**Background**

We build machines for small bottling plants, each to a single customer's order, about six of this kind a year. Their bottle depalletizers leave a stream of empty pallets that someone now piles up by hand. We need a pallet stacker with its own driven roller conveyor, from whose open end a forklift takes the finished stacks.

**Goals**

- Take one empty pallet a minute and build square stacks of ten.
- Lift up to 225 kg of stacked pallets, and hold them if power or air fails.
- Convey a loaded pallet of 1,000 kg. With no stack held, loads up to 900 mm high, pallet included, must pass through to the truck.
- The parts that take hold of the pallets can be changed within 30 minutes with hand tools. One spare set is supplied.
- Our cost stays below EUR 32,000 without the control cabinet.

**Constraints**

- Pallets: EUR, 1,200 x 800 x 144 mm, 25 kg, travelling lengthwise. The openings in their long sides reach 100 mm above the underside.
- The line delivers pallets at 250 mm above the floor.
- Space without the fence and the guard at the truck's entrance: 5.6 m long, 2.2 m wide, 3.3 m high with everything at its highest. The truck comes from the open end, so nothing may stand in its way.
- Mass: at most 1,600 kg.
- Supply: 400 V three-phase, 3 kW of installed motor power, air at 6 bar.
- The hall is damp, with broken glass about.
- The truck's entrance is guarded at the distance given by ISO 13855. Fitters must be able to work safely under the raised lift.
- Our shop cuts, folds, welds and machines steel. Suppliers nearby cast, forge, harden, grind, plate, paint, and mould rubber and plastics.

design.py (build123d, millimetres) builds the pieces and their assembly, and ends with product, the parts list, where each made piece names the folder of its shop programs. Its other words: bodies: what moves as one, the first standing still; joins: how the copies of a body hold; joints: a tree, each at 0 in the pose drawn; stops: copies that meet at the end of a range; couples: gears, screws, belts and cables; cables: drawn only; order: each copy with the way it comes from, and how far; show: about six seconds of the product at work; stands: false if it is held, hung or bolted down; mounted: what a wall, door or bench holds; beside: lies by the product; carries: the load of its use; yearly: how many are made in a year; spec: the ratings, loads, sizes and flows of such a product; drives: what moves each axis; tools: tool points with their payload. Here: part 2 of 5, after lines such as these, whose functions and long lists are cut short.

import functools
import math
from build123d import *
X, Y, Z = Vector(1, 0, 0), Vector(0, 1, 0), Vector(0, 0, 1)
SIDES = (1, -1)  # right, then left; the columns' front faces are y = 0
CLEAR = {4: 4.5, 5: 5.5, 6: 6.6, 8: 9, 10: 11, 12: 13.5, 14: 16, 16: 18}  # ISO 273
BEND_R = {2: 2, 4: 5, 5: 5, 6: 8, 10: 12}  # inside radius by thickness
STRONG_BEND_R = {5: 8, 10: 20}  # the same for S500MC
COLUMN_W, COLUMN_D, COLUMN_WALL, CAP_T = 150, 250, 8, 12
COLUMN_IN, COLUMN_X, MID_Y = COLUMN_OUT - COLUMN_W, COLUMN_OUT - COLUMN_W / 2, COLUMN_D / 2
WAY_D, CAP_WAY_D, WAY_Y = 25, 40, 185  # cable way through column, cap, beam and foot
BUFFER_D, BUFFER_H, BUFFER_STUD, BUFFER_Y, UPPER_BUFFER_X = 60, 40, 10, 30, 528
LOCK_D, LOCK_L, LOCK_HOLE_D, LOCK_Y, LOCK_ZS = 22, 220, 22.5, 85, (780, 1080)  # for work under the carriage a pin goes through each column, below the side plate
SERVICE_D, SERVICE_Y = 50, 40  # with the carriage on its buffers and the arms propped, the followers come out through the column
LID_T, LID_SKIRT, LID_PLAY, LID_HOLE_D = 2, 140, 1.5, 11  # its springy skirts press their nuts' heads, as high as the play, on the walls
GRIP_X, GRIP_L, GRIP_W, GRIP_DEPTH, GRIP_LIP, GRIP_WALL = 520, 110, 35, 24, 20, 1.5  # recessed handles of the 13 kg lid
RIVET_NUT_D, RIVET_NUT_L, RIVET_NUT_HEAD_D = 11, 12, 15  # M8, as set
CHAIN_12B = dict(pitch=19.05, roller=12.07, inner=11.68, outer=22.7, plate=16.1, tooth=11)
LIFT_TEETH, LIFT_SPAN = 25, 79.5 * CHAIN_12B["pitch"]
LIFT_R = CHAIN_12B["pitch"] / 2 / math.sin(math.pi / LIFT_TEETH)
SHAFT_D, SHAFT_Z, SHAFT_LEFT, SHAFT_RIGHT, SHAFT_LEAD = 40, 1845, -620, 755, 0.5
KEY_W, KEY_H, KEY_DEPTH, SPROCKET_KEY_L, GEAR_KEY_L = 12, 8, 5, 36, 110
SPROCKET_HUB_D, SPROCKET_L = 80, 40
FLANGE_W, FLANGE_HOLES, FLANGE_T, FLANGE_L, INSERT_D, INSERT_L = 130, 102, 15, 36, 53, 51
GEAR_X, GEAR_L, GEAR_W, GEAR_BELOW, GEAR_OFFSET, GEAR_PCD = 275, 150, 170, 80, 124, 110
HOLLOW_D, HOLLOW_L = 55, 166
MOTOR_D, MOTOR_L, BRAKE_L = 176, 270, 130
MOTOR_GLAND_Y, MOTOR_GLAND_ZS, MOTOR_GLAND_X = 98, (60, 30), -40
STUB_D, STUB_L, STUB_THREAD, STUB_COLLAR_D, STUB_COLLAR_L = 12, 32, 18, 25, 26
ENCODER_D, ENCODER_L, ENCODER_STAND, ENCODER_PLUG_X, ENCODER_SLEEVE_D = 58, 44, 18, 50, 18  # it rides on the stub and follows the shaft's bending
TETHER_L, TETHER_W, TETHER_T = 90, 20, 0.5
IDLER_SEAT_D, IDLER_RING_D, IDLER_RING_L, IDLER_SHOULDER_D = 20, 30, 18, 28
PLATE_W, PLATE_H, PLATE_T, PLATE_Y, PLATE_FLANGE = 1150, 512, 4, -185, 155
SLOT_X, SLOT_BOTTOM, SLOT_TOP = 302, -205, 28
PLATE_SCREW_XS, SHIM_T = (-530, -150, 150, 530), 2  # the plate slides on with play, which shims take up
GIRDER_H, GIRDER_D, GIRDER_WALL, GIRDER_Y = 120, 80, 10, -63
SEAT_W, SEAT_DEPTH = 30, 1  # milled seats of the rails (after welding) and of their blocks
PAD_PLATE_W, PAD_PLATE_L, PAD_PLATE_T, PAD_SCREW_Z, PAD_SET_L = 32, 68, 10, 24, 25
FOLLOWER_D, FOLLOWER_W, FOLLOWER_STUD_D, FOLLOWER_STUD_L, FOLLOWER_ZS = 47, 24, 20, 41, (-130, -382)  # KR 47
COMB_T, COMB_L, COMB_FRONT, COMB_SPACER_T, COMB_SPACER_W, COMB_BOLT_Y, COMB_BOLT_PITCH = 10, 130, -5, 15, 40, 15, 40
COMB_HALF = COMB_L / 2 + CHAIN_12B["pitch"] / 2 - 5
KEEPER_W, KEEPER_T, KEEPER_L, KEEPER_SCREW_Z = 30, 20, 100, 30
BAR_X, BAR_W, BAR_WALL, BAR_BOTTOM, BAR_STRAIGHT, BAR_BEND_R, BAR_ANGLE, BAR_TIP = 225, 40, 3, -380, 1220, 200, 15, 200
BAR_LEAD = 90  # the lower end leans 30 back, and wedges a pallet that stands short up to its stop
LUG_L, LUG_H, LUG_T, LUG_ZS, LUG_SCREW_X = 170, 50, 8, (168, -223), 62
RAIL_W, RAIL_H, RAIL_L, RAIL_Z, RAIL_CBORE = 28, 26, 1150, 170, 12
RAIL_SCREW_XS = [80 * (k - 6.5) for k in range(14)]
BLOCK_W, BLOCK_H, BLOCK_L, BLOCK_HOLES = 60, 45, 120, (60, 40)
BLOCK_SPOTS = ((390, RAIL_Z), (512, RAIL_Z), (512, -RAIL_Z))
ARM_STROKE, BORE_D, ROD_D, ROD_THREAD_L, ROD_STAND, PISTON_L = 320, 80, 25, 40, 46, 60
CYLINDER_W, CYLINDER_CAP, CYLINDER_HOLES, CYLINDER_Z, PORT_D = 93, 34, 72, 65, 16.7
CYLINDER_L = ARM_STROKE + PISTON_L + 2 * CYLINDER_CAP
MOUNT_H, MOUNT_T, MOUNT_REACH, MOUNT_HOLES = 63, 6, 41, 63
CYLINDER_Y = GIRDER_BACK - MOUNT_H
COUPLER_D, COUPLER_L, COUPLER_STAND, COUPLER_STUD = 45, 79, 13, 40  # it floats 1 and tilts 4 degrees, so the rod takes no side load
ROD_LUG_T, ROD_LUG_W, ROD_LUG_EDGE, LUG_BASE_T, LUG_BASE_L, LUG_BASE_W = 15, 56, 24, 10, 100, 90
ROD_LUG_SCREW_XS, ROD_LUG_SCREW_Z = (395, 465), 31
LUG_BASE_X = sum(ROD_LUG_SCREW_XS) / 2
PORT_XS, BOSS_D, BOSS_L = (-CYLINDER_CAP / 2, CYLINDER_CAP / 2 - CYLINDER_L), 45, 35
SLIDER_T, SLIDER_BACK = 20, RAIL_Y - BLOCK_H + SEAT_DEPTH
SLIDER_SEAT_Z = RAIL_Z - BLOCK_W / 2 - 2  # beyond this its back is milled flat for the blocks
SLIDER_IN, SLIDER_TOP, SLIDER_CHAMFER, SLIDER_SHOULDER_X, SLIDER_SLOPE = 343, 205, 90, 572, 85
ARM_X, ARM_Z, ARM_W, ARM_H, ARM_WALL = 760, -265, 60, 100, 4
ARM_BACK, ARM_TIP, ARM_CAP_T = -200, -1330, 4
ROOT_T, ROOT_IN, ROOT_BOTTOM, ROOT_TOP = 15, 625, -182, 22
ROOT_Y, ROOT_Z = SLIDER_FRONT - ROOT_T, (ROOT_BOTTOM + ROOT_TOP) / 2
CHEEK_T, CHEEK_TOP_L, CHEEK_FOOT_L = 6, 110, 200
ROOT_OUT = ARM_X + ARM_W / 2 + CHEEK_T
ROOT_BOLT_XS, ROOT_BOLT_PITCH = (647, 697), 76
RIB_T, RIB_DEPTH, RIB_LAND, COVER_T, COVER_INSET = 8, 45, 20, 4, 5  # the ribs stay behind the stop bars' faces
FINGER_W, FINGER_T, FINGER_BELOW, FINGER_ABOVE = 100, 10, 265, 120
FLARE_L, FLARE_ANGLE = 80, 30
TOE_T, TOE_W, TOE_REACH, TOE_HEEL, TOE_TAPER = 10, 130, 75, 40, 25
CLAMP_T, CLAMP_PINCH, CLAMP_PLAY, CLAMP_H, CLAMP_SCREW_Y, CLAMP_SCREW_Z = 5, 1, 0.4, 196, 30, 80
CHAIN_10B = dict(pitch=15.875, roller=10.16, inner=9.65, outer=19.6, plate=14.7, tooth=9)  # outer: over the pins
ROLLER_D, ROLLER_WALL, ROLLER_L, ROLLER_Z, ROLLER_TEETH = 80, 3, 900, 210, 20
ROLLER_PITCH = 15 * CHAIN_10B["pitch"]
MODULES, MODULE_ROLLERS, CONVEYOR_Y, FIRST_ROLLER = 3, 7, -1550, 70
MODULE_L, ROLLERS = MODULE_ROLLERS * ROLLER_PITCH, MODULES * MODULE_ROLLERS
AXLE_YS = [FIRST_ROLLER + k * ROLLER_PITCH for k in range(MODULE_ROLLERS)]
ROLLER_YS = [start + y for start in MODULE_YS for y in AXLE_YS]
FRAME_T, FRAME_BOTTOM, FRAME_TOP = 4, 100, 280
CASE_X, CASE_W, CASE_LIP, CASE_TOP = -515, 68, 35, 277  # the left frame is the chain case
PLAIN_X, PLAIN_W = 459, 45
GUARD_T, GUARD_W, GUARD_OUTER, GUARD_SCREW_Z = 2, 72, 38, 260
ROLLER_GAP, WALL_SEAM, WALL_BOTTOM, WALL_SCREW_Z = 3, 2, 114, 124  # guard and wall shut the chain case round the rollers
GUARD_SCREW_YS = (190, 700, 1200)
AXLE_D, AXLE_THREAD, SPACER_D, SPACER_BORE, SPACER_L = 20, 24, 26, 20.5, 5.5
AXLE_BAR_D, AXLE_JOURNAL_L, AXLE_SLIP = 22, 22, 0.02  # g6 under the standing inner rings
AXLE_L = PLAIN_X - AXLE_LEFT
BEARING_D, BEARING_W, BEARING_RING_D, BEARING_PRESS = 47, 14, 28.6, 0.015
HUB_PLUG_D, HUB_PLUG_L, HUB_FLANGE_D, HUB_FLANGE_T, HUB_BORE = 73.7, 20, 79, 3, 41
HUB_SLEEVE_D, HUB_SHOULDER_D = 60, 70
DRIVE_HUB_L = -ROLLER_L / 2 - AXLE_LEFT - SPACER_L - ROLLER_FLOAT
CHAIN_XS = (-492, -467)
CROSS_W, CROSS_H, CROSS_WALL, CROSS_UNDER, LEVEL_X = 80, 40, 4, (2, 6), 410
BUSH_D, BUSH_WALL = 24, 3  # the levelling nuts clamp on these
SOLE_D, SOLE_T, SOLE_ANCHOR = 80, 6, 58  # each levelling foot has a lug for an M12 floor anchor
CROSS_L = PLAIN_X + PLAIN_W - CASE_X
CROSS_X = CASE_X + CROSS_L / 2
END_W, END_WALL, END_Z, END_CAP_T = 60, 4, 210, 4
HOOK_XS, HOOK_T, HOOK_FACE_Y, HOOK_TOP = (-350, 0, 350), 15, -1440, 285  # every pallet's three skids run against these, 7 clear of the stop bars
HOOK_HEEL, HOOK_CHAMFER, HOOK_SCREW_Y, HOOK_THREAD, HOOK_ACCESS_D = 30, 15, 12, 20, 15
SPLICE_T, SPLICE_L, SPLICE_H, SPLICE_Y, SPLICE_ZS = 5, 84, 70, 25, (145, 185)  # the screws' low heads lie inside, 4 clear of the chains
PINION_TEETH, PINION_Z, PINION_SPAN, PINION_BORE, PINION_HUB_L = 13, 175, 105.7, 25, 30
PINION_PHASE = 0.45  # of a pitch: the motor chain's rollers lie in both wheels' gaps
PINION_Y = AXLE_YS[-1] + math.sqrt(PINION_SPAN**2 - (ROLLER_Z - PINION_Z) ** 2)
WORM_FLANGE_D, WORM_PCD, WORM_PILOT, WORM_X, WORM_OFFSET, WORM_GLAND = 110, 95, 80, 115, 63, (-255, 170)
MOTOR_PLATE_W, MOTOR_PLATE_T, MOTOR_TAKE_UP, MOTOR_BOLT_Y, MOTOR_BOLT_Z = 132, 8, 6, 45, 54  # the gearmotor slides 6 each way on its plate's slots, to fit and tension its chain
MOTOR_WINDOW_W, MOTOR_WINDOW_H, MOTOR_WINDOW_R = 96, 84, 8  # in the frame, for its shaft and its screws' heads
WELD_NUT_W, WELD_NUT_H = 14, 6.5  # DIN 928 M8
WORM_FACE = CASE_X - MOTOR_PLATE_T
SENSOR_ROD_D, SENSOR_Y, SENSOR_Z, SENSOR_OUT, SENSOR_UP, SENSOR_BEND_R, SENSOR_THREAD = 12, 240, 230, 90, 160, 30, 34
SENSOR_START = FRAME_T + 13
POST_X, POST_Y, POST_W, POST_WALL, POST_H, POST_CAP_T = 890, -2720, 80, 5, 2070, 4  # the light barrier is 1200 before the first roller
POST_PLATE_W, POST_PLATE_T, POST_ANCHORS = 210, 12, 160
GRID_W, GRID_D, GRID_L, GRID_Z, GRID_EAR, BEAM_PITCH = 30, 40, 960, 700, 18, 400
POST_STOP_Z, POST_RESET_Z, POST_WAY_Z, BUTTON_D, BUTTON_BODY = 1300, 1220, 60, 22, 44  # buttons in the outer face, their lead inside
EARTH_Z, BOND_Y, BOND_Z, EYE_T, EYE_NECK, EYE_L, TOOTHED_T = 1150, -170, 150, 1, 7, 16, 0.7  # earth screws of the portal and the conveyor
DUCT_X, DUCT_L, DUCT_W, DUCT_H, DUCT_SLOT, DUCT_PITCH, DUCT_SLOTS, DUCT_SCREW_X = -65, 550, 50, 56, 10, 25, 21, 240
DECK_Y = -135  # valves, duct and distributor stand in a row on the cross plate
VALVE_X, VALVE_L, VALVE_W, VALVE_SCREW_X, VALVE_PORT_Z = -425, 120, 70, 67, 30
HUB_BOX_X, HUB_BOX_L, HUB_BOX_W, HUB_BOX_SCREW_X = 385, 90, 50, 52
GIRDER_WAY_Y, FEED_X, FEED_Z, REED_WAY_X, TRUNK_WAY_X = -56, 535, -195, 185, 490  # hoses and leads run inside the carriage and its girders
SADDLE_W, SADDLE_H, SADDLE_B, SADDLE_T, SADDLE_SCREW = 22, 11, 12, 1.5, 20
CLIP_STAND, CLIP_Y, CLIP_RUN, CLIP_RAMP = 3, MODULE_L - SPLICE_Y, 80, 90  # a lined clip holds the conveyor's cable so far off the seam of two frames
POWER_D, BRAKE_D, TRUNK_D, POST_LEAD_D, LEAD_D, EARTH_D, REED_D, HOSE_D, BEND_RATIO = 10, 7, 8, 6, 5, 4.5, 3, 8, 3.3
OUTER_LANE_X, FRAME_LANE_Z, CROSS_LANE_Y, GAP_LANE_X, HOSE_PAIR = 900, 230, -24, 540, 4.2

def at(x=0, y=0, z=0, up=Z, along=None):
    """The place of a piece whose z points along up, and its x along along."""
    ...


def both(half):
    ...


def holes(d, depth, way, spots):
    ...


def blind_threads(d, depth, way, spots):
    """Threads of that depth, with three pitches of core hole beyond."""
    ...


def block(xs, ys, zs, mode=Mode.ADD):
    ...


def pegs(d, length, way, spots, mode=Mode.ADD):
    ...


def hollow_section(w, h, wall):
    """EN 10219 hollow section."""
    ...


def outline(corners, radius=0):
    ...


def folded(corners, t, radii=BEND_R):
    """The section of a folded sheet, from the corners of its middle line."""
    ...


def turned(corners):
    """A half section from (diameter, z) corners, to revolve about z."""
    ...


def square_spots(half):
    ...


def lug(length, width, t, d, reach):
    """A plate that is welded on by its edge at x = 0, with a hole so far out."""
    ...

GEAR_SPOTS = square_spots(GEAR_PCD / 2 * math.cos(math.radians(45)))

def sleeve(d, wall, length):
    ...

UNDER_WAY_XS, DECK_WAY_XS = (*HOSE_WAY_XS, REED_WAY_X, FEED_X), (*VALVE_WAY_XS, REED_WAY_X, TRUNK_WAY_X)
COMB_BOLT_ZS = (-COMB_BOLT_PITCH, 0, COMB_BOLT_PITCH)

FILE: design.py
def make_pad_plate():
    with BuildPart() as part:
        with BuildSketch():
            RectangleRounded(PAD_PLATE_W, PAD_PLATE_L, 5)
            Circle(10 / 2, mode=Mode.SUBTRACT)
            with GridLocations(0, 2 * PAD_SCREW_Z, 1, 2):
                Circle(CLEAR[6] / 2, mode=Mode.SUBTRACT)
        extrude(amount=PAD_PLATE_T)
    return part.part


def tooth_gap(chain):
    """The room for one roller, open toward +x."""
    r = chain["roller"] / 2 + 0.06
    flank = math.radians(25)
    x, y, out = -r * math.sin(flank), r * math.cos(flank), chain["pitch"] * 0.45
    with BuildSketch() as gap:
        with BuildLine():
            ThreePointArc((x, y), (-r, 0), (x, -y))
            Polyline((x, -y), (x + out, -y - out * math.tan(flank)), (x + out, y + out * math.tan(flank)), (x, y))
        make_face()
    return gap.sketch


def make_chain_comb():
    """Its teeth stand between seven rollers of the lift chain."""
    run = MID_Y - LIFT_R
    with BuildPart() as part:
        with BuildSketch():
            add(outline([(COMB_FRONT, -COMB_HALF), (run + 3, -COMB_HALF), (run + 3, COMB_HALF), (COMB_FRONT, COMB_HALF)]))
            with Locations((run, 0)), GridLocations(0, CHAIN_12B["pitch"], 1, 7):
                add(tooth_gap(CHAIN_12B), mode=Mode.SUBTRACT)
            with Locations([(COMB_BOLT_Y, z) for z in COMB_BOLT_ZS]):
                Circle(10 / 2, mode=Mode.SUBTRACT)
        extrude(amount=COMB_T / 2, both=True)
    return part.part


def make_comb_spacer():
    with BuildPart() as part:
        block(both(COMB_SPACER_W / 2), both(COMB_L / 2), both(COMB_SPACER_T / 2))
        holes(CLEAR[10], COMB_SPACER_T, -Z, [(0, z, COMB_SPACER_T / 2) for z in COMB_BOLT_ZS])
    return part.part


def make_chain_keeper():
    with BuildPart() as part:
        block((0, KEEPER_W), both(KEEPER_T / 2), both(KEEPER_L / 2))
        blind_threads(8, 18, X, [(0, 0, z) for z in both(KEEPER_SCREW_Z)])
    return part.part


DECK_SCREW_XS = [x + dx for x, half in ((VALVE_X, VALVE_SCREW_X), (HUB_BOX_X, HUB_BOX_SCREW_X), (DUCT_X, DUCT_SCREW_X)) for dx in both(half)]
LUG_SCREW_SPOTS = [(x + dx, z) for x in both(BAR_X) for z in LUG_ZS for dx in both(LUG_SCREW_X)]


def make_cross_plate():
    half = (PLATE_H - PLATE_T) / 2
    with BuildPart() as part:
        extrude(Plane.YZ * folded([(PLATE_FLANGE, -half), (PLATE_T / 2, -half), (PLATE_T / 2, half), (PLATE_FLANGE, half)], PLATE_T), PLATE_W / 2, both=True)
        with BuildSketch(Plane.XZ):
            with Locations([(x, (SLOT_BOTTOM + SLOT_TOP) / 2) for x in both(PLATE_W / 2)]):
                RectangleRounded(PLATE_W - 2 * SLOT_X, SLOT_TOP - SLOT_BOTTOM, 4)
        extrude(amount=-PLATE_T, mode=Mode.SUBTRACT)
        holes(CLEAR[8], PLATE_T, Y, [(x, 0, z) for x, z in LUG_SCREW_SPOTS])
        for s in SIDES:
            holes(CLEAR[8], PLATE_T, -s * Z, [(x, GIRDER_Y - PLATE_Y, s * PLATE_H / 2) for x in PLATE_SCREW_XS])
        holes(4, PLATE_T, -Z, [(x, DECK_Y - PLATE_Y, PLATE_H / 2) for x in DECK_SCREW_XS])
        holes(WAY_D, PLATE_T, -Z, [(x, GIRDER_WAY_Y - PLATE_Y, PLATE_H / 2) for x in DECK_WAY_XS])
    return part.part


BAR_LEAN = Vector(0, -math.sin(math.radians(BAR_ANGLE)), math.cos(math.radians(BAR_ANGLE)))
BAR_START = Vector(0, BAR_BEND_R * (1 - BAR_LEAN.Z), BAR_BEND_R * BAR_LEAN.Y) - BAR_LEAN * BAR_LEAD


def make_stop_bar():
    with BuildPart() as part:
        with BuildLine(Plane.YZ) as path:
            lead = PolarLine((BAR_START.Y, BAR_START.Z), BAR_LEAD, 90 + BAR_ANGLE)
            TangentArc(lead @ 1, (0, 0), tangent=lead % 1)
            Line((0, 0), (0, BAR_STRAIGHT))
            bend = CenterArc((BAR_BEND_R, BAR_STRAIGHT), BAR_BEND_R, 180, -BAR_ANGLE)
            PolarLine(bend @ 1, BAR_TIP, 90 - BAR_ANGLE)
        sweep(at(*BAR_START, up=BAR_LEAN) * hollow_section(BAR_W, BAR_W, BAR_WALL), path.line)
    return part.part


def make_bar_lug():
    with BuildPart() as part:
        with BuildSketch():
            RectangleRounded(LUG_L, LUG_H, 8)
            with GridLocations(2 * LUG_SCREW_X, 0, 2, 1):
                Circle(CLEAR[8] / 2, mode=Mode.SUBTRACT)
        extrude(amount=LUG_T / 2, both=True)
    return part.part


# Arms

BLOCK_SCREW_SPOTS = [(x + dx, z + dz) for x, z in BLOCK_SPOTS for dx in both(BLOCK_HOLES[0] / 2) for dz in both(BLOCK_HOLES[1] / 2)]
ROOT_BOLT_SPOTS = [(x, ROOT_Z + k * ROOT_BOLT_PITCH) for x in ROOT_BOLT_XS for k in (-1, 0, 1)]


def rod_lug_screw_spots(side):
    return [(x, side * CYLINDER_Z + z) for x in ROD_LUG_SCREW_XS for z in both(ROD_LUG_SCREW_Z)]


def slider(side):
    """Its origin is at the arm's root; the right one is driven by the upper cylinder."""
    with BuildPart() as part:
        with BuildSketch(), Locations((-ROOT_IN, 0)):
            add(outline([(SLIDER_IN, SLIDER_CHAMFER - SLIDER_TOP), (SLIDER_IN + SLIDER_CHAMFER, -SLIDER_TOP), (SLIDER_SHOULDER_X, -SLIDER_TOP), (SLIDER_SHOULDER_X + 25, ROOT_BOTTOM), (ROOT_OUT, ROOT_BOTTOM),
                         (ROOT_OUT, ROOT_TOP), (SLIDER_SHOULDER_X + SLIDER_SLOPE, ROOT_TOP), (SLIDER_SHOULDER_X, ROOT_TOP + SLIDER_SLOPE), (SLIDER_SHOULDER_X, SLIDER_TOP), (SLIDER_IN, SLIDER_TOP)], 10))
            with Locations(BLOCK_SCREW_SPOTS + rod_lug_screw_spots(side)):
                Circle(CLEAR[8] / 2, mode=Mode.SUBTRACT)
            with Locations(ROOT_BOLT_SPOTS):
                Circle(12 / 2, mode=Mode.SUBTRACT)
        extrude(amount=SLIDER_T / 2, both=True)
        for s in SIDES:
            block((SLIDER_IN - ROOT_IN, ROOT_OUT - ROOT_IN), (s * SLIDER_SEAT_Z, s * SLIDER_TOP), (-side * SLIDER_T / 2, side * (SEAT_DEPTH - SLIDER_T / 2)), Mode.SUBTRACT)
    return part.part


def make_right_slider():
    return slider(1)


def make_left_slider():
    return slider(-1)


def make_lug_base():
    with BuildPart() as part:
        with BuildSketch():
            RectangleRounded(LUG_BASE_L, LUG_BASE_W, 8)
            with Locations([(x - LUG_BASE_X, z) for x, z in rod_lug_screw_spots(0)]):
                Circle(8 / 2, mode=Mode.SUBTRACT)
        extrude(amount=LUG_BASE_T)
    return part.part


def make_rod_lug():
    reach = CYLINDER_Y - SLIDER_BACK - LUG_BASE_T
    return lug(reach + ROD_LUG_EDGE, ROD_LUG_W, ROD_LUG_T, 22, reach)  # for the coupler's M20 x 1.5 stud


def make_root_flange():
    with BuildPart() as part:
        with BuildSketch():
            Rectangle(ROOT_OUT - ROOT_IN, ROOT_TOP - ROOT_BOTTOM, align=(Align.MIN, Align.CENTER))
            with Locations([(x - ROOT_IN, z - ROOT_Z) for x, z in ROOT_BOLT_SPOTS]):
                Circle(CLEAR[12] / 2, mode=Mode.SUBTRACT)
        extrude(amount=ROOT_T / 2, both=True)
    return part.part


ARM_TOP = ARM_Z + ARM_H / 2


def make_root_cheek():
    step, bottom = ARM_BACK - ROOT_Y, ARM_Z - ARM_H / 2 + 2 * ARM_WALL
    with BuildPart() as part:
        extrude(outline([(0, ROOT_TOP), (-CHEEK_TOP_L, ROOT_TOP), (-CHEEK_FOOT_L, ARM_TOP), (-CHEEK_FOOT_L, bottom), (step, bottom), (step, ROOT_BOTTOM), (0, ROOT_BOTTOM)]), CHEEK_T / 2, both=True)
    return part.part


def make_root_rib():
    reach = ARM_X - ARM_W / 2 - CHEEK_T - ROOT_IN
    with BuildPart() as part:
        extrude(outline([(0, 0), (reach - RIB_T, 0), (reach, RIB_T), (reach, RIB_DEPTH), (reach - RIB_LAND, RIB_DEPTH), (0, RIB_LAND)]), RIB_T / 2, both=True)
    return part.part


def make_root_cover():
    top = ROOT_TOP - COVER_INSET
    slope = math.atan2(CHEEK_FOOT_L - CHEEK_TOP_L, ROOT_TOP - ARM_TOP)
    bottom = ARM_TOP + COVER_T / 2 * math.sin(slope)
    knee = COVER_INSET - CHEEK_TOP_L
    with BuildPart() as part:
        extrude(Plane.YZ * folded([(0, top), (knee, top), (knee - (top - bottom) * math.tan(slope), bottom)], COVER_T), ARM_W / 2, both=True)
    return part.part


def make_arm_tube():
    with BuildPart() as part:
        extrude(Plane.XZ * hollow_section(ARM_W, ARM_H, ARM_WALL), ARM_BACK - ARM_TIP - ARM_CAP_T)
    return part.part


def tube_cap(w, h, wall, t):
    with BuildPart() as part:
        with BuildSketch():
            RectangleRounded(w, h, 2 * wall)
        extrude(amount=t)
    return part.part


def make_arm_cap():
    return tube_cap(ARM_W, ARM_H, ARM_WALL, ARM_CAP_T)


CLAMP_SCREW_SPOTS = [(y, z) for y in both(CLAMP_SCREW_Y) for z in both(CLAMP_SCREW_Z)]


def make_finger():
    """Its back, x = 0, lies on the arm; the flared top leads the stack in."""
    x, flare = -FINGER_T / 2, math.radians(FLARE_ANGLE)
    with BuildPart() as part:
        extrude(Plane.XZ * folded([(x, -FINGER_BELOW), (x, FINGER_ABOVE), (x + FLARE_L * math.sin(flare), FINGER_ABOVE + FLARE_L * math.cos(flare))], FINGER_T, STRONG_BEND_R), FINGER_W / 2, both=True)
        holes(8, FINGER_T, -X, [(0, y, z) for y, z in CLAMP_SCREW_SPOTS])
    return part.part


def make_toe():
    """Goes into the 100 high side opening of a EUR pallet (EN 13698-1)."""
    tip, half = -FINGER_T - TOE_REACH, TOE_W / 2
    with BuildPart() as part:
        extrude(outline([(TOE_HEEL, -half), (TOE_HEEL, half), (tip + 2 * TOE_TAPER, half), (tip, half - TOE_TAPER), (tip, TOE_TAPER - half), (tip + 2 * TOE_TAPER, -half)], 8), -TOE_T)
    return part.part


def make_finger_clamp():
    back, half, foot_x = ARM_W - CLAMP_PINCH + CLAMP_T / 2, (ARM_H + CLAMP_PLAY + CLAMP_T) / 2, CLAMP_T / 2
    with BuildPart() as part:
        extrude(Plane.XZ * folded([(foot_x, -CLAMP_H / 2), (foot_x, -half), (back, -half), (back, half), (foot_x, half), (foot_x, CLAMP_H / 2)], CLAMP_T, STRONG_BEND_R), FINGER_W / 2, both=True)
        holes(CLEAR[8], CLAMP_T, X, [(0, y, z) for y, z in CLAMP_SCREW_SPOTS])
    return part.part


# Conveyor

SPLICE_SPOTS = [(y, z) for y in (SPLICE_Y, MODULE_L - SPLICE_Y) for z in SPLICE_ZS]
WORM_SPOTS = square_spots(WORM_PCD / 2 * math.cos(math.radians(45)))
MOTOR_BOLT_SPOTS = [(y, z) for y in both(MOTOR_BOLT_Y) for z in both(MOTOR_BOLT_Z)]


def case_frame(for_motor):
    """The left frame; its origin is on the floor under the front end of its outer face."""
    half, bottom = FRAME_T / 2, FRAME_BOTTOM + FRAME_T / 2
    with BuildPart() as part:
        extrude(Plane.XZ * folded([(half, CASE_TOP), (half, bottom), (CASE_W - half, bottom), (CASE_W - half, FRAME_BOTTOM + CASE_LIP)], FRAME_T), MODULE_L, dir=Y)
        holes(CLEAR[10], FRAME_T, X, [(0, y, ROLLER_Z) for y in AXLE_YS])
        holes(4, FRAME_T, X, [(0, y, GUARD_SCREW_Z) for y in GUARD_SCREW_YS])
        holes(4, FRAME_T, -X, [(CASE_W, y, WALL_SCREW_Z) for y in GUARD_SCREW_YS])
        holes(5, FRAME_T, X, [(0, y, FRAME_LANE_Z - SADDLE_SCREW) for y in GUARD_SCREW_YS])
        holes(CLEAR[SENSOR_ROD_D], FRAME_T, X, [(0, SENSOR_Y, SENSOR_Z)])
        holes(CLEAR[8], FRAME_T, X, [(0, y, z) for y, z in SPLICE_SPOTS[:2 if for_motor else 4]])
        if for_motor:
            with BuildSketch(Plane.YZ), Locations((PINION_Y, PINION_Z)):
                RectangleRounded(MOTOR_WINDOW_W, MOTOR_WINDOW_H, MOTOR_WINDOW_R)
            extrude(amount=FRAME_T, mode=Mode.SUBTRACT)
            holes(CLEAR[8], FRAME_T, X, [(0, PINION_Y + y, PINION_Z + z) for y, z in MOTOR_BOLT_SPOTS])
    return part.part


def make_case_frame():
    return case_frame(False)


def make_drive_frame():
    return case_frame(True)


def make_motor_plate():
    """It takes the gearmotor's pilot and screws, and is clamped on the frame through its slots."""
    with BuildPart() as part:
        with BuildSketch():
            RectangleRounded(MOTOR_PLATE_W, MOTOR_PLATE_W, 8)
            Circle((WORM_PILOT + 0.5) / 2, mode=Mode.SUBTRACT)
            with Locations(WORM_SPOTS):
                Circle(CLEAR[8] / 2, mode=Mode.SUBTRACT)
            with Locations(MOTOR_BOLT_SPOTS):
                SlotCenterToCenter(2 * MOTOR_TAKE_UP, CLEAR[8], mode=Mode.SUBTRACT)
        extrude(amount=MOTOR_PLATE_T)
    return part.part


def make_plain_frame():
    half = FRAME_T / 2
    with BuildPart() as part:
        extrude(Plane.XZ * folded([(PLAIN_W, FRAME_TOP - half), (half, FRAME_TOP - half), (half, FRAME_BOTTOM + half), (PLAIN_W, FRAME_BOTTOM + half)], FRAME_T), MODULE_L, dir=Y)
        holes(CLEAR[10], FRAME_T, X, [(0, y, ROLLER_Z) for y in AXLE_YS])
        holes(CLEAR[8], FRAME_T, X, [(0, y, z) for y, z in SPLICE_SPOTS])
        holes(CLEAR[6], FRAME_T, X, [(0, BOND_Y - CONVEYOR_Y, BOND_Z)])
        holes(5, FRAME_T, X, [(0, CLIP_Y, FRAME_LANE_Z + SADDLE_SCREW)])
        holes(5, FRAME_T, X, [(0, y, FRAME_LANE_Z - SADDLE_SCREW) for y in GUARD_SCREW_YS])
    return part.part


def make_case_cap():
    with BuildPart() as part:
        with BuildSketch() as plate:
            Rectangle(CASE_W - 2 * FRAME_T, CASE_TOP - FRAME_BOTTOM - FRAME_T, align=Align.MIN)
            fillet(plate.vertices().group_by(Axis.Y)[0], BEND_R[FRAME_T] + 1)
        extrude(amount=FRAME_T / 2, both=True)
    return part.part


def make_chain_guard():
    """Its origin is that of the frame that it covers."""
    outer, inner, top = -GUARD_T / 2, GUARD_W - 1.5 * GUARD_T, FRAME_TOP + GUARD_T
    with BuildPart() as part:
        extrude(Plane.XZ.offset(-1) * folded([(outer, top - GUARD_OUTER), (outer, top - GUARD_T / 2), (inner, top - GUARD_T / 2), (inner, ROLLER_Z + WALL_SEAM / 2)], GUARD_T), MODULE_L - 2, dir=Y)
        holes(CLEAR[4], GUARD_T, -X, [(0, y, GUARD_SCREW_Z) for y in GUARD_SCREW_YS])
        holes(ROLLER_D + 2 * ROLLER_GAP, GUARD_T, X, [(CASE_W, y, ROLLER_Z) for y in AXLE_YS])
    return part.part


def make_case_wall():
    with BuildPart() as part:
        with BuildSketch():
            with Locations((1, WALL_BOTTOM)):
                Rectangle(MODULE_L - 2, ROLLER_Z - WALL_SEAM / 2 - WALL_BOTTOM, align=Align.MIN)
            with Locations([(y, ROLLER_Z) for y in AXLE_YS]):
                Circle(ROLLER_D / 2 + ROLLER_GAP, mode=Mode.SUBTRACT)
            with Locations([(y, WALL_SCREW_Z) for y in GUARD_SCREW_YS]):
                Circle(CLEAR[4] / 2, mode=Mode.SUBTRACT)
        extrude(amount=GUARD_T)
    return part.part


def make_cross_member():
    with BuildPart() as part:
        extrude(Plane.YZ * hollow_section(CROSS_W, CROSS_H, CROSS_WALL), CROSS_L / 2, both=True)
        holes(BUSH_D, CROSS_H, -Z, [(x, 0, CROSS_H / 2) for x in both(LEVEL_X)])
    return part.part


def make_foot_bush():
    return sleeve(BUSH_D, BUSH_WALL, CROSS_H)


HOOK_SCREW_SPOTS = [(x, y) for x in HOOK_XS for y in both(HOOK_SCREW_Y)]


def make_end_member():
    with BuildPart() as part:
        extrude(Plane.YZ * hollow_section(END_W, END_W, END_WALL), CROSS_L / 2, both=True)
        holes(CLEAR[8], 2 * END_WALL, -Z, [(x - CROSS_X, y, END_W / 2) for x, y in HOOK_SCREW_SPOTS])
        holes(HOOK_ACCESS_D, 2 * END_WALL, Z, [(x - CROSS_X, y, -END_W / 2) for x, y in HOOK_SCREW_SPOTS])
    return part.part


def make_pallet_stop():
    """It stands on the middle of the end member, bears on its back with a heel, and reaches over the first roller."""
    middle, seat = CONVEYOR_Y - END_W / 2, END_Z + END_W / 2
    front, back, face, top, roller = END_WALL - END_W / 2, END_W / 2, HOOK_FACE_Y - middle, HOOK_TOP - seat, ROLLER_YS[0] - middle
    with BuildPart() as part:
        with BuildSketch():
            add(outline([(front, 0), (back, 0), (back, -HOOK_HEEL), (roller, -HOOK_HEEL), (roller, 0), (face, 0), (face, top), (front + HOOK_CHAMFER, top), (front, top - HOOK_CHAMFER)]))
            with Locations((roller, ROLLER_Z - seat)):
                Circle(ROLLER_D / 2 + ROLLER_GAP, mode=Mode.SUBTRACT)
        extrude(amount=HOOK_T / 2, both=True)
        blind_threads(8, HOOK_THREAD, Y, [(y, 0, 0) for y in both(HOOK_SCREW_Y)])
    return part.part


def make_end_cap():
    return tube_cap(END_W, END_W, END_WALL, END_CAP_T)


def make_splice_plate():
    with BuildPart() as part:
        with BuildSketch():
            RectangleRounded(SPLICE_L, SPLICE_H, 6)
            with GridLocations(2 * SPLICE_Y, SPLICE_ZS[1] - SPLICE_ZS[0], 2, 2):
                Circle(CLEAR[8] / 2, mode=Mode.SUBTRACT)
        extrude(amount=SPLICE_T / 2, both=True)
    return part.part


def make_roller_tube():
    with BuildPart() as part:
        with BuildSketch():
            Circle(ROLLER_D / 2)
            Circle(ROLLER_D / 2 - ROLLER_WALL, mode=Mode.SUBTRACT)
        extrude(amount=ROLLER_L / 2, both=True)
    return part.part


HUB_SEAT_D = BEARING_D - BEARING_PRESS
HUB_SHOULDER_L = -ROLLER_L / 2 - CHAIN_XS[1] - CHAIN_10B["tooth"] / 2


def roller_hub(outside):
    """A plug for the tube's end, z = 0, with a 6204 seat in its outer end."""
    top = outside[-1][1]
    with BuildPart() as part:
        revolve(turned([(HUB_BORE, -HUB_PLUG_L), (HUB_PLUG_D - 2, -HUB_PLUG_L), (HUB_PLUG_D, 1 - HUB_PLUG_L), (HUB_PLUG_D, 0), (HUB_FLANGE_D, 0), (HUB_FLANGE_D, HUB_FLANGE_T), *outside[:-1], *([outside[-1]] if top > HUB_FLANGE_T else []),
                        (HUB_SEAT_D + 1, top), (HUB_SEAT_D, top - 0.5), (HUB_SEAT_D, top - BEARING_W), (HUB_BORE, top - BEARING_W)]), Axis.Z)
    return part.part


def make_plain_hub():
    return roller_hub([(HUB_FLANGE_D, HUB_FLANGE_T)])


def make_drive_hub():
    sleeve = HUB_SLEEVE_D - 0.05
    return roller_hub([(HUB_SHOULDER_D, HUB_FLANGE_T), (HUB_SHOULDER_D, HUB_SHOULDER_L), (sleeve, HUB_SHOULDER_L), (sleeve, DRIVE_HUB_L - 1), (sleeve - 2, DRIVE_HUB_L)])


def make_axle():
    """Only its short journals pass through the bearings."""
    journal = AXLE_D - AXLE_SLIP
    end = [(0, 0), (journal - 2, 0), (journal, 1), (journal, AXLE_JOURNAL_L), (AXLE_BAR_D, AXLE_JOURNAL_L)]
    with BuildPart() as part:
        revolve(turned(end + [(d, AXLE_L - z) for d, z in end[::-1]]), Axis.Z)
        blind_threads(10, AXLE_THREAD, Z, [(0, 0, 0)])
        blind_threads(10, AXLE_THREAD, -Z, [(0, 0, AXLE_L)])
    return part.part


def make_axle_spacer():
    with BuildPart() as part:
        with BuildSketch():
            Circle(SPACER_D / 2)
            Circle(SPACER_BORE / 2, mode=Mode.SUBTRACT)
        extrude(amount=SPACER_L)
    return part.part


def make_sensor_rod():
    """Clamped between two nuts in the frame, whose outer face is x = 0."""
    with BuildPart() as part:
        with BuildLine(Plane.XZ) as path:
            FilletPolyline((SENSOR_START, 0), (-SENSOR_OUT, 0), (-SENSOR_OUT, SENSOR_UP), radius=SENSOR_BEND_R)
        with BuildSketch(Plane.YZ.offset(SENSOR_START)):
            Circle(SENSOR_ROD_D / 2)
        sweep(path=path.line)
    return part.part


# Posts


def make_post():
    with BuildPart() as part:
        extrude(hollow_section(POST_W, POST_W, POST_WALL), POST_H - POST_PLATE_T - POST_CAP_T)
        holes(5, POST_WALL + 2, X, [(-POST_W / 2, 0, GRID_Z + z - POST_PLATE_T) for z in both(GRID_L / 2 + GRID_EAR / 2)])
        holes(WAY_D, POST_WALL + 2, X, [(-POST_W / 2, 0, POST_WAY_Z - POST_PLATE_T)])
        holes(BUTTON_D, POST_WALL + 2, -X, [(POST_W / 2, 0, z - POST_PLATE_T) for z in (POST_STOP_Z, POST_RESET_Z)])  # M22 x 1.5
    return part.part


def make_post_plate():
    with BuildPart() as part:
        with BuildSketch():
            RectangleRounded(POST_PLATE_W, POST_PLATE_W, 15)
            with GridLocations(POST_ANCHORS, POST_ANCHORS, 2, 2):
                Circle(CLEAR[12] / 2, mode=Mode.SUBTRACT)  # M12 floor anchors
        extrude(amount=POST_PLATE_T)
    return part.part


def make_post_cap():
    return tube_cap(POST_W, POST_W, POST_WALL, POST_CAP_T)


# Standard parts

HEXAGON = {6: (10, 4, 5.2), 8: (13, 5.3, 6.8), 10: (16, 6.4, 8.4), 12: (18, 7.5, 10.8), 14: (21, 8.8, 12.8), 16: (24, 10, 14.8)}  # flats, head, nut
SOCKET = {4: (7, 3), 5: (8.5, 4), 6: (10, 5), 8: (13, 6), 10: (16, 8), 16: (24, 14)}  # head, key
BUTTON = {4: (7.6, 2.2, 2.5), 8: (14, 4.4, 5)}  # head, height, key


def hexagon(flats):
    with BuildSketch() as shape:
        RegularPolygon(flats / 2, 6, major_radius=False)
    return shape.sketch


@functools.cache
def make_hex_bolt(d, length):
    with BuildPart() as part:
        extrude(hexagon(HEXAGON[d][0]), HEXAGON[d][1])
        pegs(d, length, -Z, [(0, 0, 0)])
    return part.part


@functools.cache
def make_cap_screw(d, length):
    head, key = SOCKET[d]
    with BuildPart() as part:
        pegs(head, d, Z, [(0, 0, 0)])
        pegs(d, length, -Z, [(0, 0, 0)])
        extrude(Plane.XY.offset(d) * hexagon(key), -0.55 * d, mode=Mode.SUBTRACT)
    return part.part


@functools.cache
def make_button_screw(d, length):
    head, height, key = BUTTON[d]
    with BuildPart() as part:
        revolve(turned([(0, -length), (d, -length), (d, 0), (head, 0), (head, 0.15 * height), (0.8 * head, 0.65 * height), (0.5 * head, height), (0, height)]), Axis.Z)
        extrude(Plane.XY.offset(height) * hexagon(key), -0.6 * height, mode=Mode.SUBTRACT)
    return part.part


@functools.cache
def make_sunk_screw(d, length):
    with BuildPart() as part:
        revolve(turned([(0, -length), (d, -length), (d, -0.62 * d), (2.24 * d, 0), (0, 0)]), Axis.Z)
        extrude(hexagon(BUTTON[d][2]), -0.4 * d, mode=Mode.SUBTRACT)
    return part.part


@functools.cache
def make_set_screw(d, length):
    with BuildPart() as part:
        pegs(d, length, -Z, [(0, 0, 0)])
        extrude(hexagon(d / 2), -d / 2, mode=Mode.SUBTRACT)
    return part.part


@functools.cache
def make_nut(d, flats, height):
    with BuildPart() as part:
        extrude(hexagon(flats), height)
        Hole(d / 2)
    return part.part


def make_weld_nut():
    with BuildPart() as part:
        block(both(WELD_NUT_W / 2), both(WELD_NUT_W / 2), (0, WELD_NUT_H))
        Hole(8 / 2)
    return part.part

def make_lid_nut():
    """Its head lies on the skirt at z = 0; the fold behind the sheet is left off"""
    with BuildPart() as part:
        revolve(turned([(8, -RIVET_NUT_L), (RIVET_NUT_D, -RIVET_NUT_L), (RIVET_NUT_D, 0), (RIVET_NUT_HEAD_D, 0), (RIVET_NUT_HEAD_D - 1.5, LID_PLAY), (8, LID_PLAY)]), Axis.Z)
    return part.part


@functools.cache
def make_ring(bore, outside, height):
    """Washers, rubber rings and spring pins."""
    with BuildPart() as part:
        pegs(outside, height, Z, [(0, 0, 0)])
        Hole(bore / 2)
    return part.part


def raceway(play):
    """The inner ring's outside; the row of balls is drawn as a ridge"""
    d, middle = BEARING_RING_D + play, BEARING_W / 2
    return [(d, 0), (d, middle - 2), (d + 3, middle - 0.5), (d + 3, middle + 0.5), (d, middle + 2), (d, BEARING_W)]


@functools.cache
def make_bearing_inner_ring():
    with BuildPart() as part:
        revolve(turned([(AXLE_D, 0), *raceway(0), (AXLE_D, BEARING_W)]), Axis.Z)
    return part.part


@functools.cache
def make_bearing_outer_ring():
    with BuildPart() as part:
        revolve(turned([(BEARING_D, 0), *raceway(0.1), (BEARING_D, BEARING_W)]), Axis.Z)
    return part.part


@functools.cache
def make_key(length, w=KEY_W, h=KEY_H):
    with BuildPart() as part:
        with BuildSketch():
            SlotOverall(length, w)
        extrude(amount=h)
    return part.part


@functools.cache
def make_gland(d, bore):
    with BuildPart() as part:
        extrude(hexagon(d + 3), 3.5)
        revolve(turned([(0, -8), (d, -8), (d, 5), (d + 3, 5), (d + 3, d + 4), (d - 1, d + 9), (0, d + 9)]), Axis.Z)
        Hole(bore / 2)
    return part.part


@functools.cache
def make_grommet(depth):
    with BuildPart() as part:
        revolve(turned([(WAY_D - 4, -depth), (WAY_D, -depth), (WAY_D, 0), (WAY_D + 6, 0), (WAY_D + 6, 2), (WAY_D - 4, 2)]), Axis.Z)
    return part.part


@functools.cache
def make_buffer():
    with BuildPart() as part:
        pegs(BUFFER_D, BUFFER_H, Z, [(0, 0, 0)])
        fillet(part.edges().sort_by(Axis.Z)[-1], 3)
        pegs(10, BUFFER_STUD, -Z, [(0, 0, 0)])
    return part.part


def make_locking_pin():
    with BuildPart() as part:
        revolve(turned([(0, -LOCK_L), (LOCK_D - 6, -LOCK_L), (LOCK_D, 5 - LOCK_L), (LOCK_D, 0), (36, 0), (36, 8), (0, 8)]), Axis.Z)
        with BuildSketch(Plane.YZ), Locations((0, 30)):
            RectangleRounded(80, 48, 18)
            RectangleRounded(64, 32, 10, mode=Mode.SUBTRACT)
        extrude(amount=4, both=True)
    return part.part


def make_service_plug():
    """Its rib is squeezed in the column's wall."""
    body, rib, middle = SERVICE_D - 1, SERVICE_D + 1, -COLUMN_WALL / 2
    with BuildPart() as part:
        revolve(turned([(0, 0), (body - 5, 0), (body - 5, -COLUMN_WALL), (body, -COLUMN_WALL), (rib, middle), (rib, middle + 2), (body, middle + 3), (body, 0), (SERVICE_D + 5, 0), (SERVICE_D + 5, 1.5), (0, 1.5)]), Axis.Z)
    return part.part


def make_lid_handle():
    """A pocket under the lid's opening, whose rim the fingers hook under."""
    with BuildPart() as part:
        for wall, mode in ((GRIP_WALL, Mode.ADD), (0, Mode.SUBTRACT)):
            with BuildSketch():
                RectangleRounded(GRIP_L + 2 * wall, GRIP_W + 2 * GRIP_LIP + 2 * wall, 10 + wall)
            extrude(amount=-GRIP_DEPTH - wall, mode=mode)
    return part.part


@functools.cache
def make_saddle():
    """The cables run along x."""
    outer = SADDLE_W / 2 + SADDLE_T
    with BuildPart() as part:
        block(both(SADDLE_B / 2), both(outer), (0, SADDLE_H + SADDLE_T))
        fillet(part.edges().filter_by(Axis.X).group_by(Axis.Z)[-1], 3)
        block(both(SADDLE_B / 2), (0, SADDLE_SCREW + 7), (0, SADDLE_T))
        block(both(SADDLE_B / 2), both(SADDLE_W / 2), (0, SADDLE_H), Mode.SUBTRACT)
        holes(CLEAR[5], SADDLE_T, Z, [(0, SADDLE_SCREW, 0)])
    return part.part


def make_cable_clip():
    """The cable runs along x; band and rubber liner are drawn as one"""
    r = POWER_D / 2 + CLIP_STAND
    with BuildPart() as part:
        pegs(2 * r, SADDLE_B, X, [(-SADDLE_B / 2, 0, r)])
        block(both(SADDLE_B / 2), (0, SADDLE_SCREW + 7), (0, SADDLE_T))
        holes(POWER_D, SADDLE_B, X, [(-SADDLE_B / 2, 0, r)])
        holes(CLEAR[5], SADDLE_T, Z, [(0, SADDLE_SCREW, 0)])
    return part.part


@functools.cache
def make_levelling_foot():
    with BuildPart() as part:
        revolve(turned([(0, 0), (SOLE_D, 0), (SOLE_D, SOLE_T), (36, 20), (16, 20), (16, 130), (0, 130)]), Axis.Z)
        with BuildSketch():
            SlotCenterPoint((0, SOLE_ANCHOR / 2), (0, SOLE_ANCHOR), SOLE_D / 2)
        extrude(amount=SOLE_T)
        holes(CLEAR[12], SOLE_T, Z, [(0, SOLE_ANCHOR, 0)])
    return part.part


# Chains and sprockets


def pitch_r(chain, teeth):
    return chain["pitch"] / 2 / math.sin(math.pi / teeth)


def sprocket_rim(chain, teeth):
    with BuildSketch() as rim:
        Circle(pitch_r(chain, teeth) + 0.35 * chain["roller"])
        with PolarLocations(pitch_r(chain, teeth), teeth):
            add(tooth_gap(chain), mode=Mode.SUBTRACT)
    return rim.sketch


def chain_pins(chain, teeth_1, teeth_2, span, phase):
    """The pins of a loop round a wheel at the origin and one at x = span; the first lies phase pitches along the upper run."""
    r1, r2 = pitch_r(chain, teeth_1), pitch_r(chain, teeth_2)
    leave = math.acos((r1 - r2) / span)
    run = span * math.sin(leave) / chain["pitch"]
    on = lambda centre, r, angle: Vector(centre + r * math.cos(angle), r * math.sin(angle))
    legs = [(run, lambda f: on(0, r1, leave) * (1 - f) + on(span, r2, leave) * f),
            (teeth_2 * leave / math.pi, lambda f: on(span, r2, leave * (1 - 2 * f))),
            (run, lambda f: on(span, r2, -leave) * (1 - f) + on(0, r1, -leave) * f),
            (teeth_1 * (1 - leave / math.pi), lambda f: on(0, r1, -leave - 2 * f * (math.pi - leave)))]
    total, pins = sum(links for links, _ in legs), []
    for k in range(round(total)):
        left = (k + phase) * total / round(total)
        for links, point in legs:
            if left < links:
                pins.append(point(left / links))
                break
            left -= links
    return pins


def roller_chain(chain, teeth_1, teeth_2, span, phase=0):
    """Inner and outer link plates are drawn as one waisted band on each side"""
    pins = chain_pins(chain, teeth_1, teeth_2, span, phase)
    ways = [(pins[(k + 1) % len(pins)] - pins[k - 1]).normalized() for k in range(len(pins))]
    eye = ((-0.22, 1), (0.22, 1), (0.49, 0.7))  # ahead in pitches, out in half plates
    outside, inside = (Wire.make_polygon([pin + way * (ahead * chain["pitch"]) + Z.cross(way) * (s * out * chain["plate"] / 2) for pin, way in zip(pins, ways) for ahead, out in eye]) for s in SIDES)
    plates = [Solid.extrude(Pos(Z=s * chain["inner"] / 2) * Face(outside, [inside]), Z * (s * (chain["outer"] - chain["inner"]) / 2)) for s in SIDES]
    rollers = [Solid.make_cylinder(chain["roller"] / 2, chain["inner"], Plane(pin - Z * (chain["inner"] / 2))) for pin in pins]
    return plates[0].fuse(plates[1], *rollers, glue=True)


@functools.cache
def make_lift_chain():
    return roller_chain(CHAIN_12B, LIFT_TEETH, LIFT_TEETH, LIFT_SPAN)


@functools.cache
def make_roller_chain():
    return roller_chain(CHAIN_10B, ROLLER_TEETH, ROLLER_TEETH, ROLLER_PITCH)


def make_motor_chain():
    return roller_chain(CHAIN_10B, ROLLER_TEETH, PINION_TEETH, PINION_SPAN, PINION_PHASE)


def keyed_bore(d, key_w, key_top):
    with BuildSketch() as bore:
        Circle(d / 2)
        Rectangle(key_top + 0.3, key_w, align=(Align.MIN, Align.CENTER))
    return bore.sketch


KEY_TOP = SHAFT_D / 2 - KEY_DEPTH + KEY_H
SPROCKET_SCREW_Z = CHAIN_12B["tooth"] / 2 - SPROCKET_L + 14


@functools.cache
def make_lift_sprocket():
    with BuildPart() as part:
        extrude(sprocket_rim(CHAIN_12B, LIFT_TEETH), CHAIN_12B["tooth"] / 2, both=True)
        pegs(SPROCKET_HUB_D, SPROCKET_L, -Z, [(0, 0, CHAIN_12B["tooth"] / 2)])
        extrude(keyed_bore(SHAFT_D, KEY_W, KEY_TOP), SPROCKET_L, both=True, mode=Mode.SUBTRACT)
        holes(8, SPROCKET_HUB_D / 2, X, [(-SPROCKET_HUB_D / 2, 0, SPROCKET_SCREW_Z)])
    return part.part


@functools.cache
def make_idler_sprocket():
    with BuildPart() as part:
        extrude(sprocket_rim(CHAIN_12B, LIFT_TEETH), CHAIN_12B["tooth"] / 2, both=True)
        Cylinder(30, IDLER_RING_L - 4)
        Hole((IDLER_RING_D + 0.1) / 2)
    return part.part


TWIN_W = CHAIN_XS[1] - CHAIN_XS[0]


@functools.cache
def make_twin_sprocket():
    with BuildPart() as part:
        rim = sprocket_rim(CHAIN_10B, ROLLER_TEETH)
        for z in (0, TWIN_W):
            extrude(Plane.XY.offset(z) * rim, CHAIN_10B["tooth"] / 2, both=True)
        pegs(78, TWIN_W, Z, [(0, 0, 0)])
        Hole(HUB_SLEEVE_D / 2)
    return part.part


PINION_KEY_W, PINION_KEY_H, PINION_KEY_L, PINION_KEY_Z = 8, 7, 25, PINION_BORE / 2 - 4
PINION_HUB_D, PINION_SCREW_Z = 47, 16


def make_motor_sprocket():
    with BuildPart() as part:
        extrude(sprocket_rim(CHAIN_10B, PINION_TEETH), CHAIN_10B["tooth"] / 2, both=True)
        pegs(PINION_HUB_D, PINION_HUB_L, Z, [(0, 0, -CHAIN_10B["tooth"] / 2)])
        extrude(keyed_bore(PINION_BORE, PINION_KEY_W, PINION_KEY_Z + PINION_KEY_H), PINION_HUB_L, both=True, mode=Mode.SUBTRACT)
        holes(6, PINION_HUB_D / 2, X, [(-PINION_HUB_D / 2, 0, PINION_SCREW_Z)])
    return part.part


# Gearmotors, bearings and guides


def finned_motor(d, length, way, spot):
    with BuildSketch() as ribs:
        Circle(d / 2 - 12)
        with PolarLocations(d / 2 - 14, 24):
            Rectangle(13, 3, align=(Align.MIN, Align.CENTER))
    return at(*spot, up=way) * ribs.sketch, length


def make_lift_gearmotor():
    """Its origin is the middle of the hollow shaft; the motor lies above the lift shaft."""
    with BuildPart() as part:
        with BuildSketch(Plane.YZ):
            with Locations((0, -GEAR_BELOW)):
                RectangleRounded(GEAR_W, GEAR_BELOW + GEAR_OFFSET + MOTOR_D / 2 + 1, 45, align=(Align.CENTER, Align.MIN))
        extrude(amount=GEAR_L / 2, both=True)
        pegs(MOTOR_D, 20, -X, [(-GEAR_L / 2, 0, GEAR_OFFSET)])
        extrude(*finned_motor(MOTOR_D, MOTOR_L, -X, (-GEAR_L / 2, 0, GEAR_OFFSET)))
        start = -GEAR_L / 2 + MOTOR_GLAND_X - 20
        block((start - 110, start), (42, 110), (14, 90))
        pegs(20, 20, X, [(start, MOTOR_GLAND_Y, z) for z in MOTOR_GLAND_ZS])
        holes(HOLLOW_D + 0.1, GEAR_L, X, [(-GEAR_L / 2 + 1, 0, 0)])
        holes(12, 24, -X, [(GEAR_L / 2, y, z) for y, z in GEAR_SPOTS])
    return part.part


def make_lift_brake():
    """Brake and fan under their cowl, with the hand release."""
    with BuildPart() as part:
        pegs(MOTOR_D, BRAKE_L, -X, [(0, 0, 0)])
        fillet(part.edges().sort_by(Axis.X)[0], 20)
        with Locations(at(-BRAKE_L, 0, 0, up=-X)), GridLocations(14, 0, 7, 1):
            Box(6, 90, 6, mode=Mode.SUBTRACT)
        pegs(10, 25, Y, [(-35, MOTOR_D / 2 - 2, 0)])
    return part.part


def make_lift_hollow_shaft():
    with BuildPart() as part:
        Cylinder(HOLLOW_D / 2, HOLLOW_L)
        extrude(keyed_bore(SHAFT_D, KEY_W, KEY_TOP), HOLLOW_L, both=True, mode=Mode.SUBTRACT)
    return part.part


@functools.cache
def make_flange_bearing():
    with BuildPart() as part:
        with BuildSketch():
            RectangleRounded(FLANGE_W, FLANGE_W, 14)
            with GridLocations(FLANGE_HOLES, FLANGE_HOLES, 2, 2):
                Circle(CLEAR[14] / 2, mode=Mode.SUBTRACT)
        extrude(amount=FLANGE_T)
        revolve(turned([(0, 0), (108, 0), (108, FLANGE_T), (98, FLANGE_L), (0, FLANGE_L)]), Axis.Z)
        Hole((INSERT_D + 0.1) / 2)
    return part.part


INSERT_SCREW_Z = INSERT_L - 8


@functools.cache
def make_bearing_insert():
    with BuildPart() as part:
        pegs(INSERT_D, INSERT_L - 2, Z, [(0, 0, 2)])
        Hole(SHAFT_D / 2)
        holes(8, INSERT_D / 2, -Y, [(0, INSERT_D / 2, INSERT_SCREW_Z)])
    return part.part


def make_encoder():
    """With its spring tether, whose foot lies on the beam's end at z = 0."""
    knee = TETHER_L - 12
    with BuildPart() as part:
        pegs(ENCODER_D, ENCODER_L, Z, [(0, 0, ENCODER_STAND)])
        pegs(16, ENCODER_D / 2 + 30, -Y, [(0, 0, ENCODER_PLUG_X)])  # M12 plug
        for ys, zs in (((0, knee), (ENCODER_STAND, ENCODER_STAND + TETHER_T)), ((knee - TETHER_T, knee), (0, ENCODER_STAND)), ((knee, TETHER_L + 10), (0, TETHER_T))):
            block(both(TETHER_W / 2), ys, zs)
        holes(CLEAR[5], TETHER_T, Z, [(0, TETHER_L, 0)])
        holes(ENCODER_SLEEVE_D + 0.1, STUB_L - 4, Z, [(0, 0, ENCODER_STAND)])
    return part.part


def make_encoder_shaft():
    """Blind and hollow, with its clamp ring."""
    mouth = ENCODER_STAND - 10
    with BuildPart() as part:
        pegs(ENCODER_SLEEVE_D, STUB_L + 5, Z, [(0, 0, mouth)])
        pegs(ENCODER_SLEEVE_D + 10, 8, Z, [(0, 0, mouth)])
        holes(STUB_D, STUB_L, Z, [(0, 0, mouth)])
    return part.part


@functools.cache
def make_follower_stud():
    """The face that bears on the eccentric is z = 0."""
    with BuildPart() as part:
        revolve(turned([(0, -FOLLOWER_STUD_L), (FOLLOWER_STUD_D, -FOLLOWER_STUD_L), (FOLLOWER_STUD_D, 0), (37, 0), (37, 3), (28, 3), (28, FOLLOWER_W - 1), (37, FOLLOWER_W - 1), (37, FOLLOWER_W + 2), (0, FOLLOWER_W + 2)]), Axis.Z)
        extrude(Plane.XY.offset(FOLLOWER_W + 2) * hexagon(10), -6, mode=Mode.SUBTRACT)
    return part.part


@functools.cache
def make_follower_ring():
    top = FOLLOWER_W + 1
    with BuildPart() as part:
        revolve(turned([(37.2, 1), (FOLLOWER_D - 2, 1), (FOLLOWER_D, 2), (FOLLOWER_D, top - 1), (FOLLOWER_D - 2, top), (37.2, top), (37.2, top - 2.05), (28.05, top - 2.05), (28.05, 3.05), (37.2, 3.05)]), Axis.Z)
    return part.part


def rail_section(play):
    half = RAIL_W / 2 + play
    side = [(half, 0), (half, 9), (half - 4, 13), (half - 4, 16 - play), (half, 20 - play), (half, RAIL_H + play)]
    return Plane.YZ * outline(side + [(-y, z) for y, z in side[::-1]])


@functools.cache
def make_rail():
    with BuildPart() as part:
        extrude(rail_section(0), RAIL_L / 2, both=True)
        with Locations([(x, 0, RAIL_H) for x in RAIL_SCREW_XS]):
            CounterBoreHole(CLEAR[8] / 2, 7, RAIL_CBORE)
    return part.part


BLOCK_HOLE_SPOTS = [(x, y) for x in both(BLOCK_HOLES[0] / 2) for y in both(BLOCK_HOLES[1] / 2)]


@functools.cache
def make_guide_block():
    with BuildPart() as part:
        block(both(BLOCK_L / 2 - 13), both(BLOCK_W / 2), (6, BLOCK_H))
        block(both(BLOCK_L / 2), both(BLOCK_W / 2 - 1), (6, BLOCK_H - 2))  # end caps with wipers
        extrude(rail_section(0.04), BLOCK_L, both=True, mode=Mode.SUBTRACT)
        holes(8, 12, -Z, [(x, y, BLOCK_H) for x, y in BLOCK_HOLE_SPOTS])
    return part.part


def make_conveyor_gearmotor():
    """Its origin is the middle of the output flange; the motor lies along the frame."""
    with BuildPart() as part:
        pegs(WORM_FLANGE_D, 18, -X, [(0, 0, 0)])
        pegs(WORM_PILOT, FRAME_T - 1, X, [(0, 0, 0)])
        pegs(76, WORM_X, -X, [(0, 0, 0)])
        with BuildSketch(Plane.YZ.offset(-WORM_X)):
            with Locations((0, 20)):
                RectangleRounded(140, 175, 30)
        extrude(amount=52, both=True)
        pegs(140, 30, -Y, [(-WORM_X, -65, WORM_OFFSET)])
        extrude(*finned_motor(156, 170, -Y, (-WORM_X, -95, WORM_OFFSET)))
        pegs(158, 75, -Y, [(-WORM_X, -265, WORM_OFFSET)])
        block((-WORM_X - 45, -WORM_X + 45), (WORM_GLAND[0] + 22, WORM_GLAND[0] + 112), (WORM_OFFSET + 55, WORM_GLAND[1] + 22))
        pegs(22, 22, Y, [(-WORM_X, *WORM_GLAND)])
        holes(PINION_BORE + 0.1, WORM_X + 3, -X, [(FRAME_T - 1, 0, 0)])
        holes(8, 16, -X, [(0, y, z) for y, z in WORM_SPOTS])
    return part.part


PINION_OUT = CHAIN_XS[0] - WORM_FACE
PINION_KEY_X = PINION_OUT + (PINION_HUB_L - CHAIN_10B["tooth"]) / 2


def make_conveyor_output_shaft():
    with BuildPart() as part:
        pegs(PINION_BORE - 0.02, WORM_X + PINION_OUT + PINION_HUB_L - 4, X, [(1 - WORM_X, 0, 0)])
        with BuildSketch(Plane.XY.offset(PINION_KEY_Z)), Locations((PINION_KEY_X, 0)):
            SlotOverall(PINION_KEY_L, PINION_KEY_W)
        extrude(amount=PINION_KEY_H, mode=Mode.SUBTRACT)
    return part.part


# Air

MOUNT_SPOTS = [(CYLINDER_HOLES / 2, z) for z in both(CYLINDER_HOLES / 2)]
BARREL_W = CYLINDER_W - 6


@functools.cache
def make_cylinder():
    """Its front face is x = 0, its ports look down."""
    with BuildPart() as part:
        for w, r, start, length in ((CYLINDER_W, 7, 0, CYLINDER_CAP), (CYLINDER_W, 7, CYLINDER_CAP - CYLINDER_L, CYLINDER_CAP), (BARREL_W, 24, 0, CYLINDER_L)):
            with BuildSketch(Plane.YZ.offset(start)):
                RectangleRounded(w, w, r)
            extrude(amount=-length)
        pegs(BOSS_D, BOSS_L, X, [(0, 0, 0)])
        pegs(BORE_D, ARM_STROKE + PISTON_L, -X, [(-CYLINDER_CAP, 0, 0)], Mode.SUBTRACT)
        holes(ROD_D + 0.06, CYLINDER_CAP + 1, -X, [(0, 0, 0)])
        for x, way in ((0, -X), (-CYLINDER_L, X)):
            holes(10, 18, way, [(x, y, z) for y, z in square_spots(CYLINDER_HOLES / 2)])
        for x, way in zip(PORT_XS, (-X, X)):
            holes(PORT_D, 11, Z, [(x, 0, -CYLINDER_W / 2)])  # G3/8
            holes(8, 20, Z, [(x, 0, -CYLINDER_W / 2)])
            pegs(6, CYLINDER_CAP / 2 + 4, way, [(x - 3 * way.X, 0, 17 - CYLINDER_W / 2)], Mode.SUBTRACT)
    return part.part


@functools.cache
def make_piston_rod():
    shoulder = ARM_STROKE + ROD_STAND
    with BuildPart() as part:
        pegs(BORE_D - 0.06, PISTON_L, -X, [(-CYLINDER_CAP, 0, 0)])
        pegs(ROD_D, shoulder + CYLINDER_CAP, X, [(-CYLINDER_CAP, 0, 0)])
        pegs(20, ROD_THREAD_L, X, [(shoulder, 0, 0)])
    return part.part


@functools.cache
def make_rod_coupler():
    """Its collar bears on the lug at z = 0; the rod is screwed into the other end."""
    with BuildPart() as part:
        revolve(turned([(0, -COUPLER_L), (COUPLER_D, -COUPLER_L), (COUPLER_D, -26), (COUPLER_D - 6, -23), (24, -23), (24, 0), (20, 0), (20, COUPLER_STUD), (0, COUPLER_STUD)]), Axis.Z)
        extrude(hexagon(32), -10)
        holes(20, ROD_THREAD_L, Z, [(0, 0, -COUPLER_L)])
    return part.part


@functools.cache
def make_cylinder_mount():
    with BuildPart() as part:
        block((0, MOUNT_T), (15, MOUNT_H), both(CYLINDER_W / 2))
        block((0, MOUNT_REACH + 14), (MOUNT_H - MOUNT_T, MOUNT_H), both(CYLINDER_W / 2))
        holes(BOSS_D + 0.5, MOUNT_T, X, [(0, 0, 0)])
        holes(CLEAR[10], MOUNT_T, X, [(0, y, z) for y, z in MOUNT_SPOTS])
        holes(CLEAR[10], MOUNT_T, -Y, [(MOUNT_REACH, MOUNT_H, z) for z in both(MOUNT_HOLES / 2)])
    return part.part


FLOW_OUT, FLOW_Z = 26, CYLINDER_Z - CYLINDER_W / 2
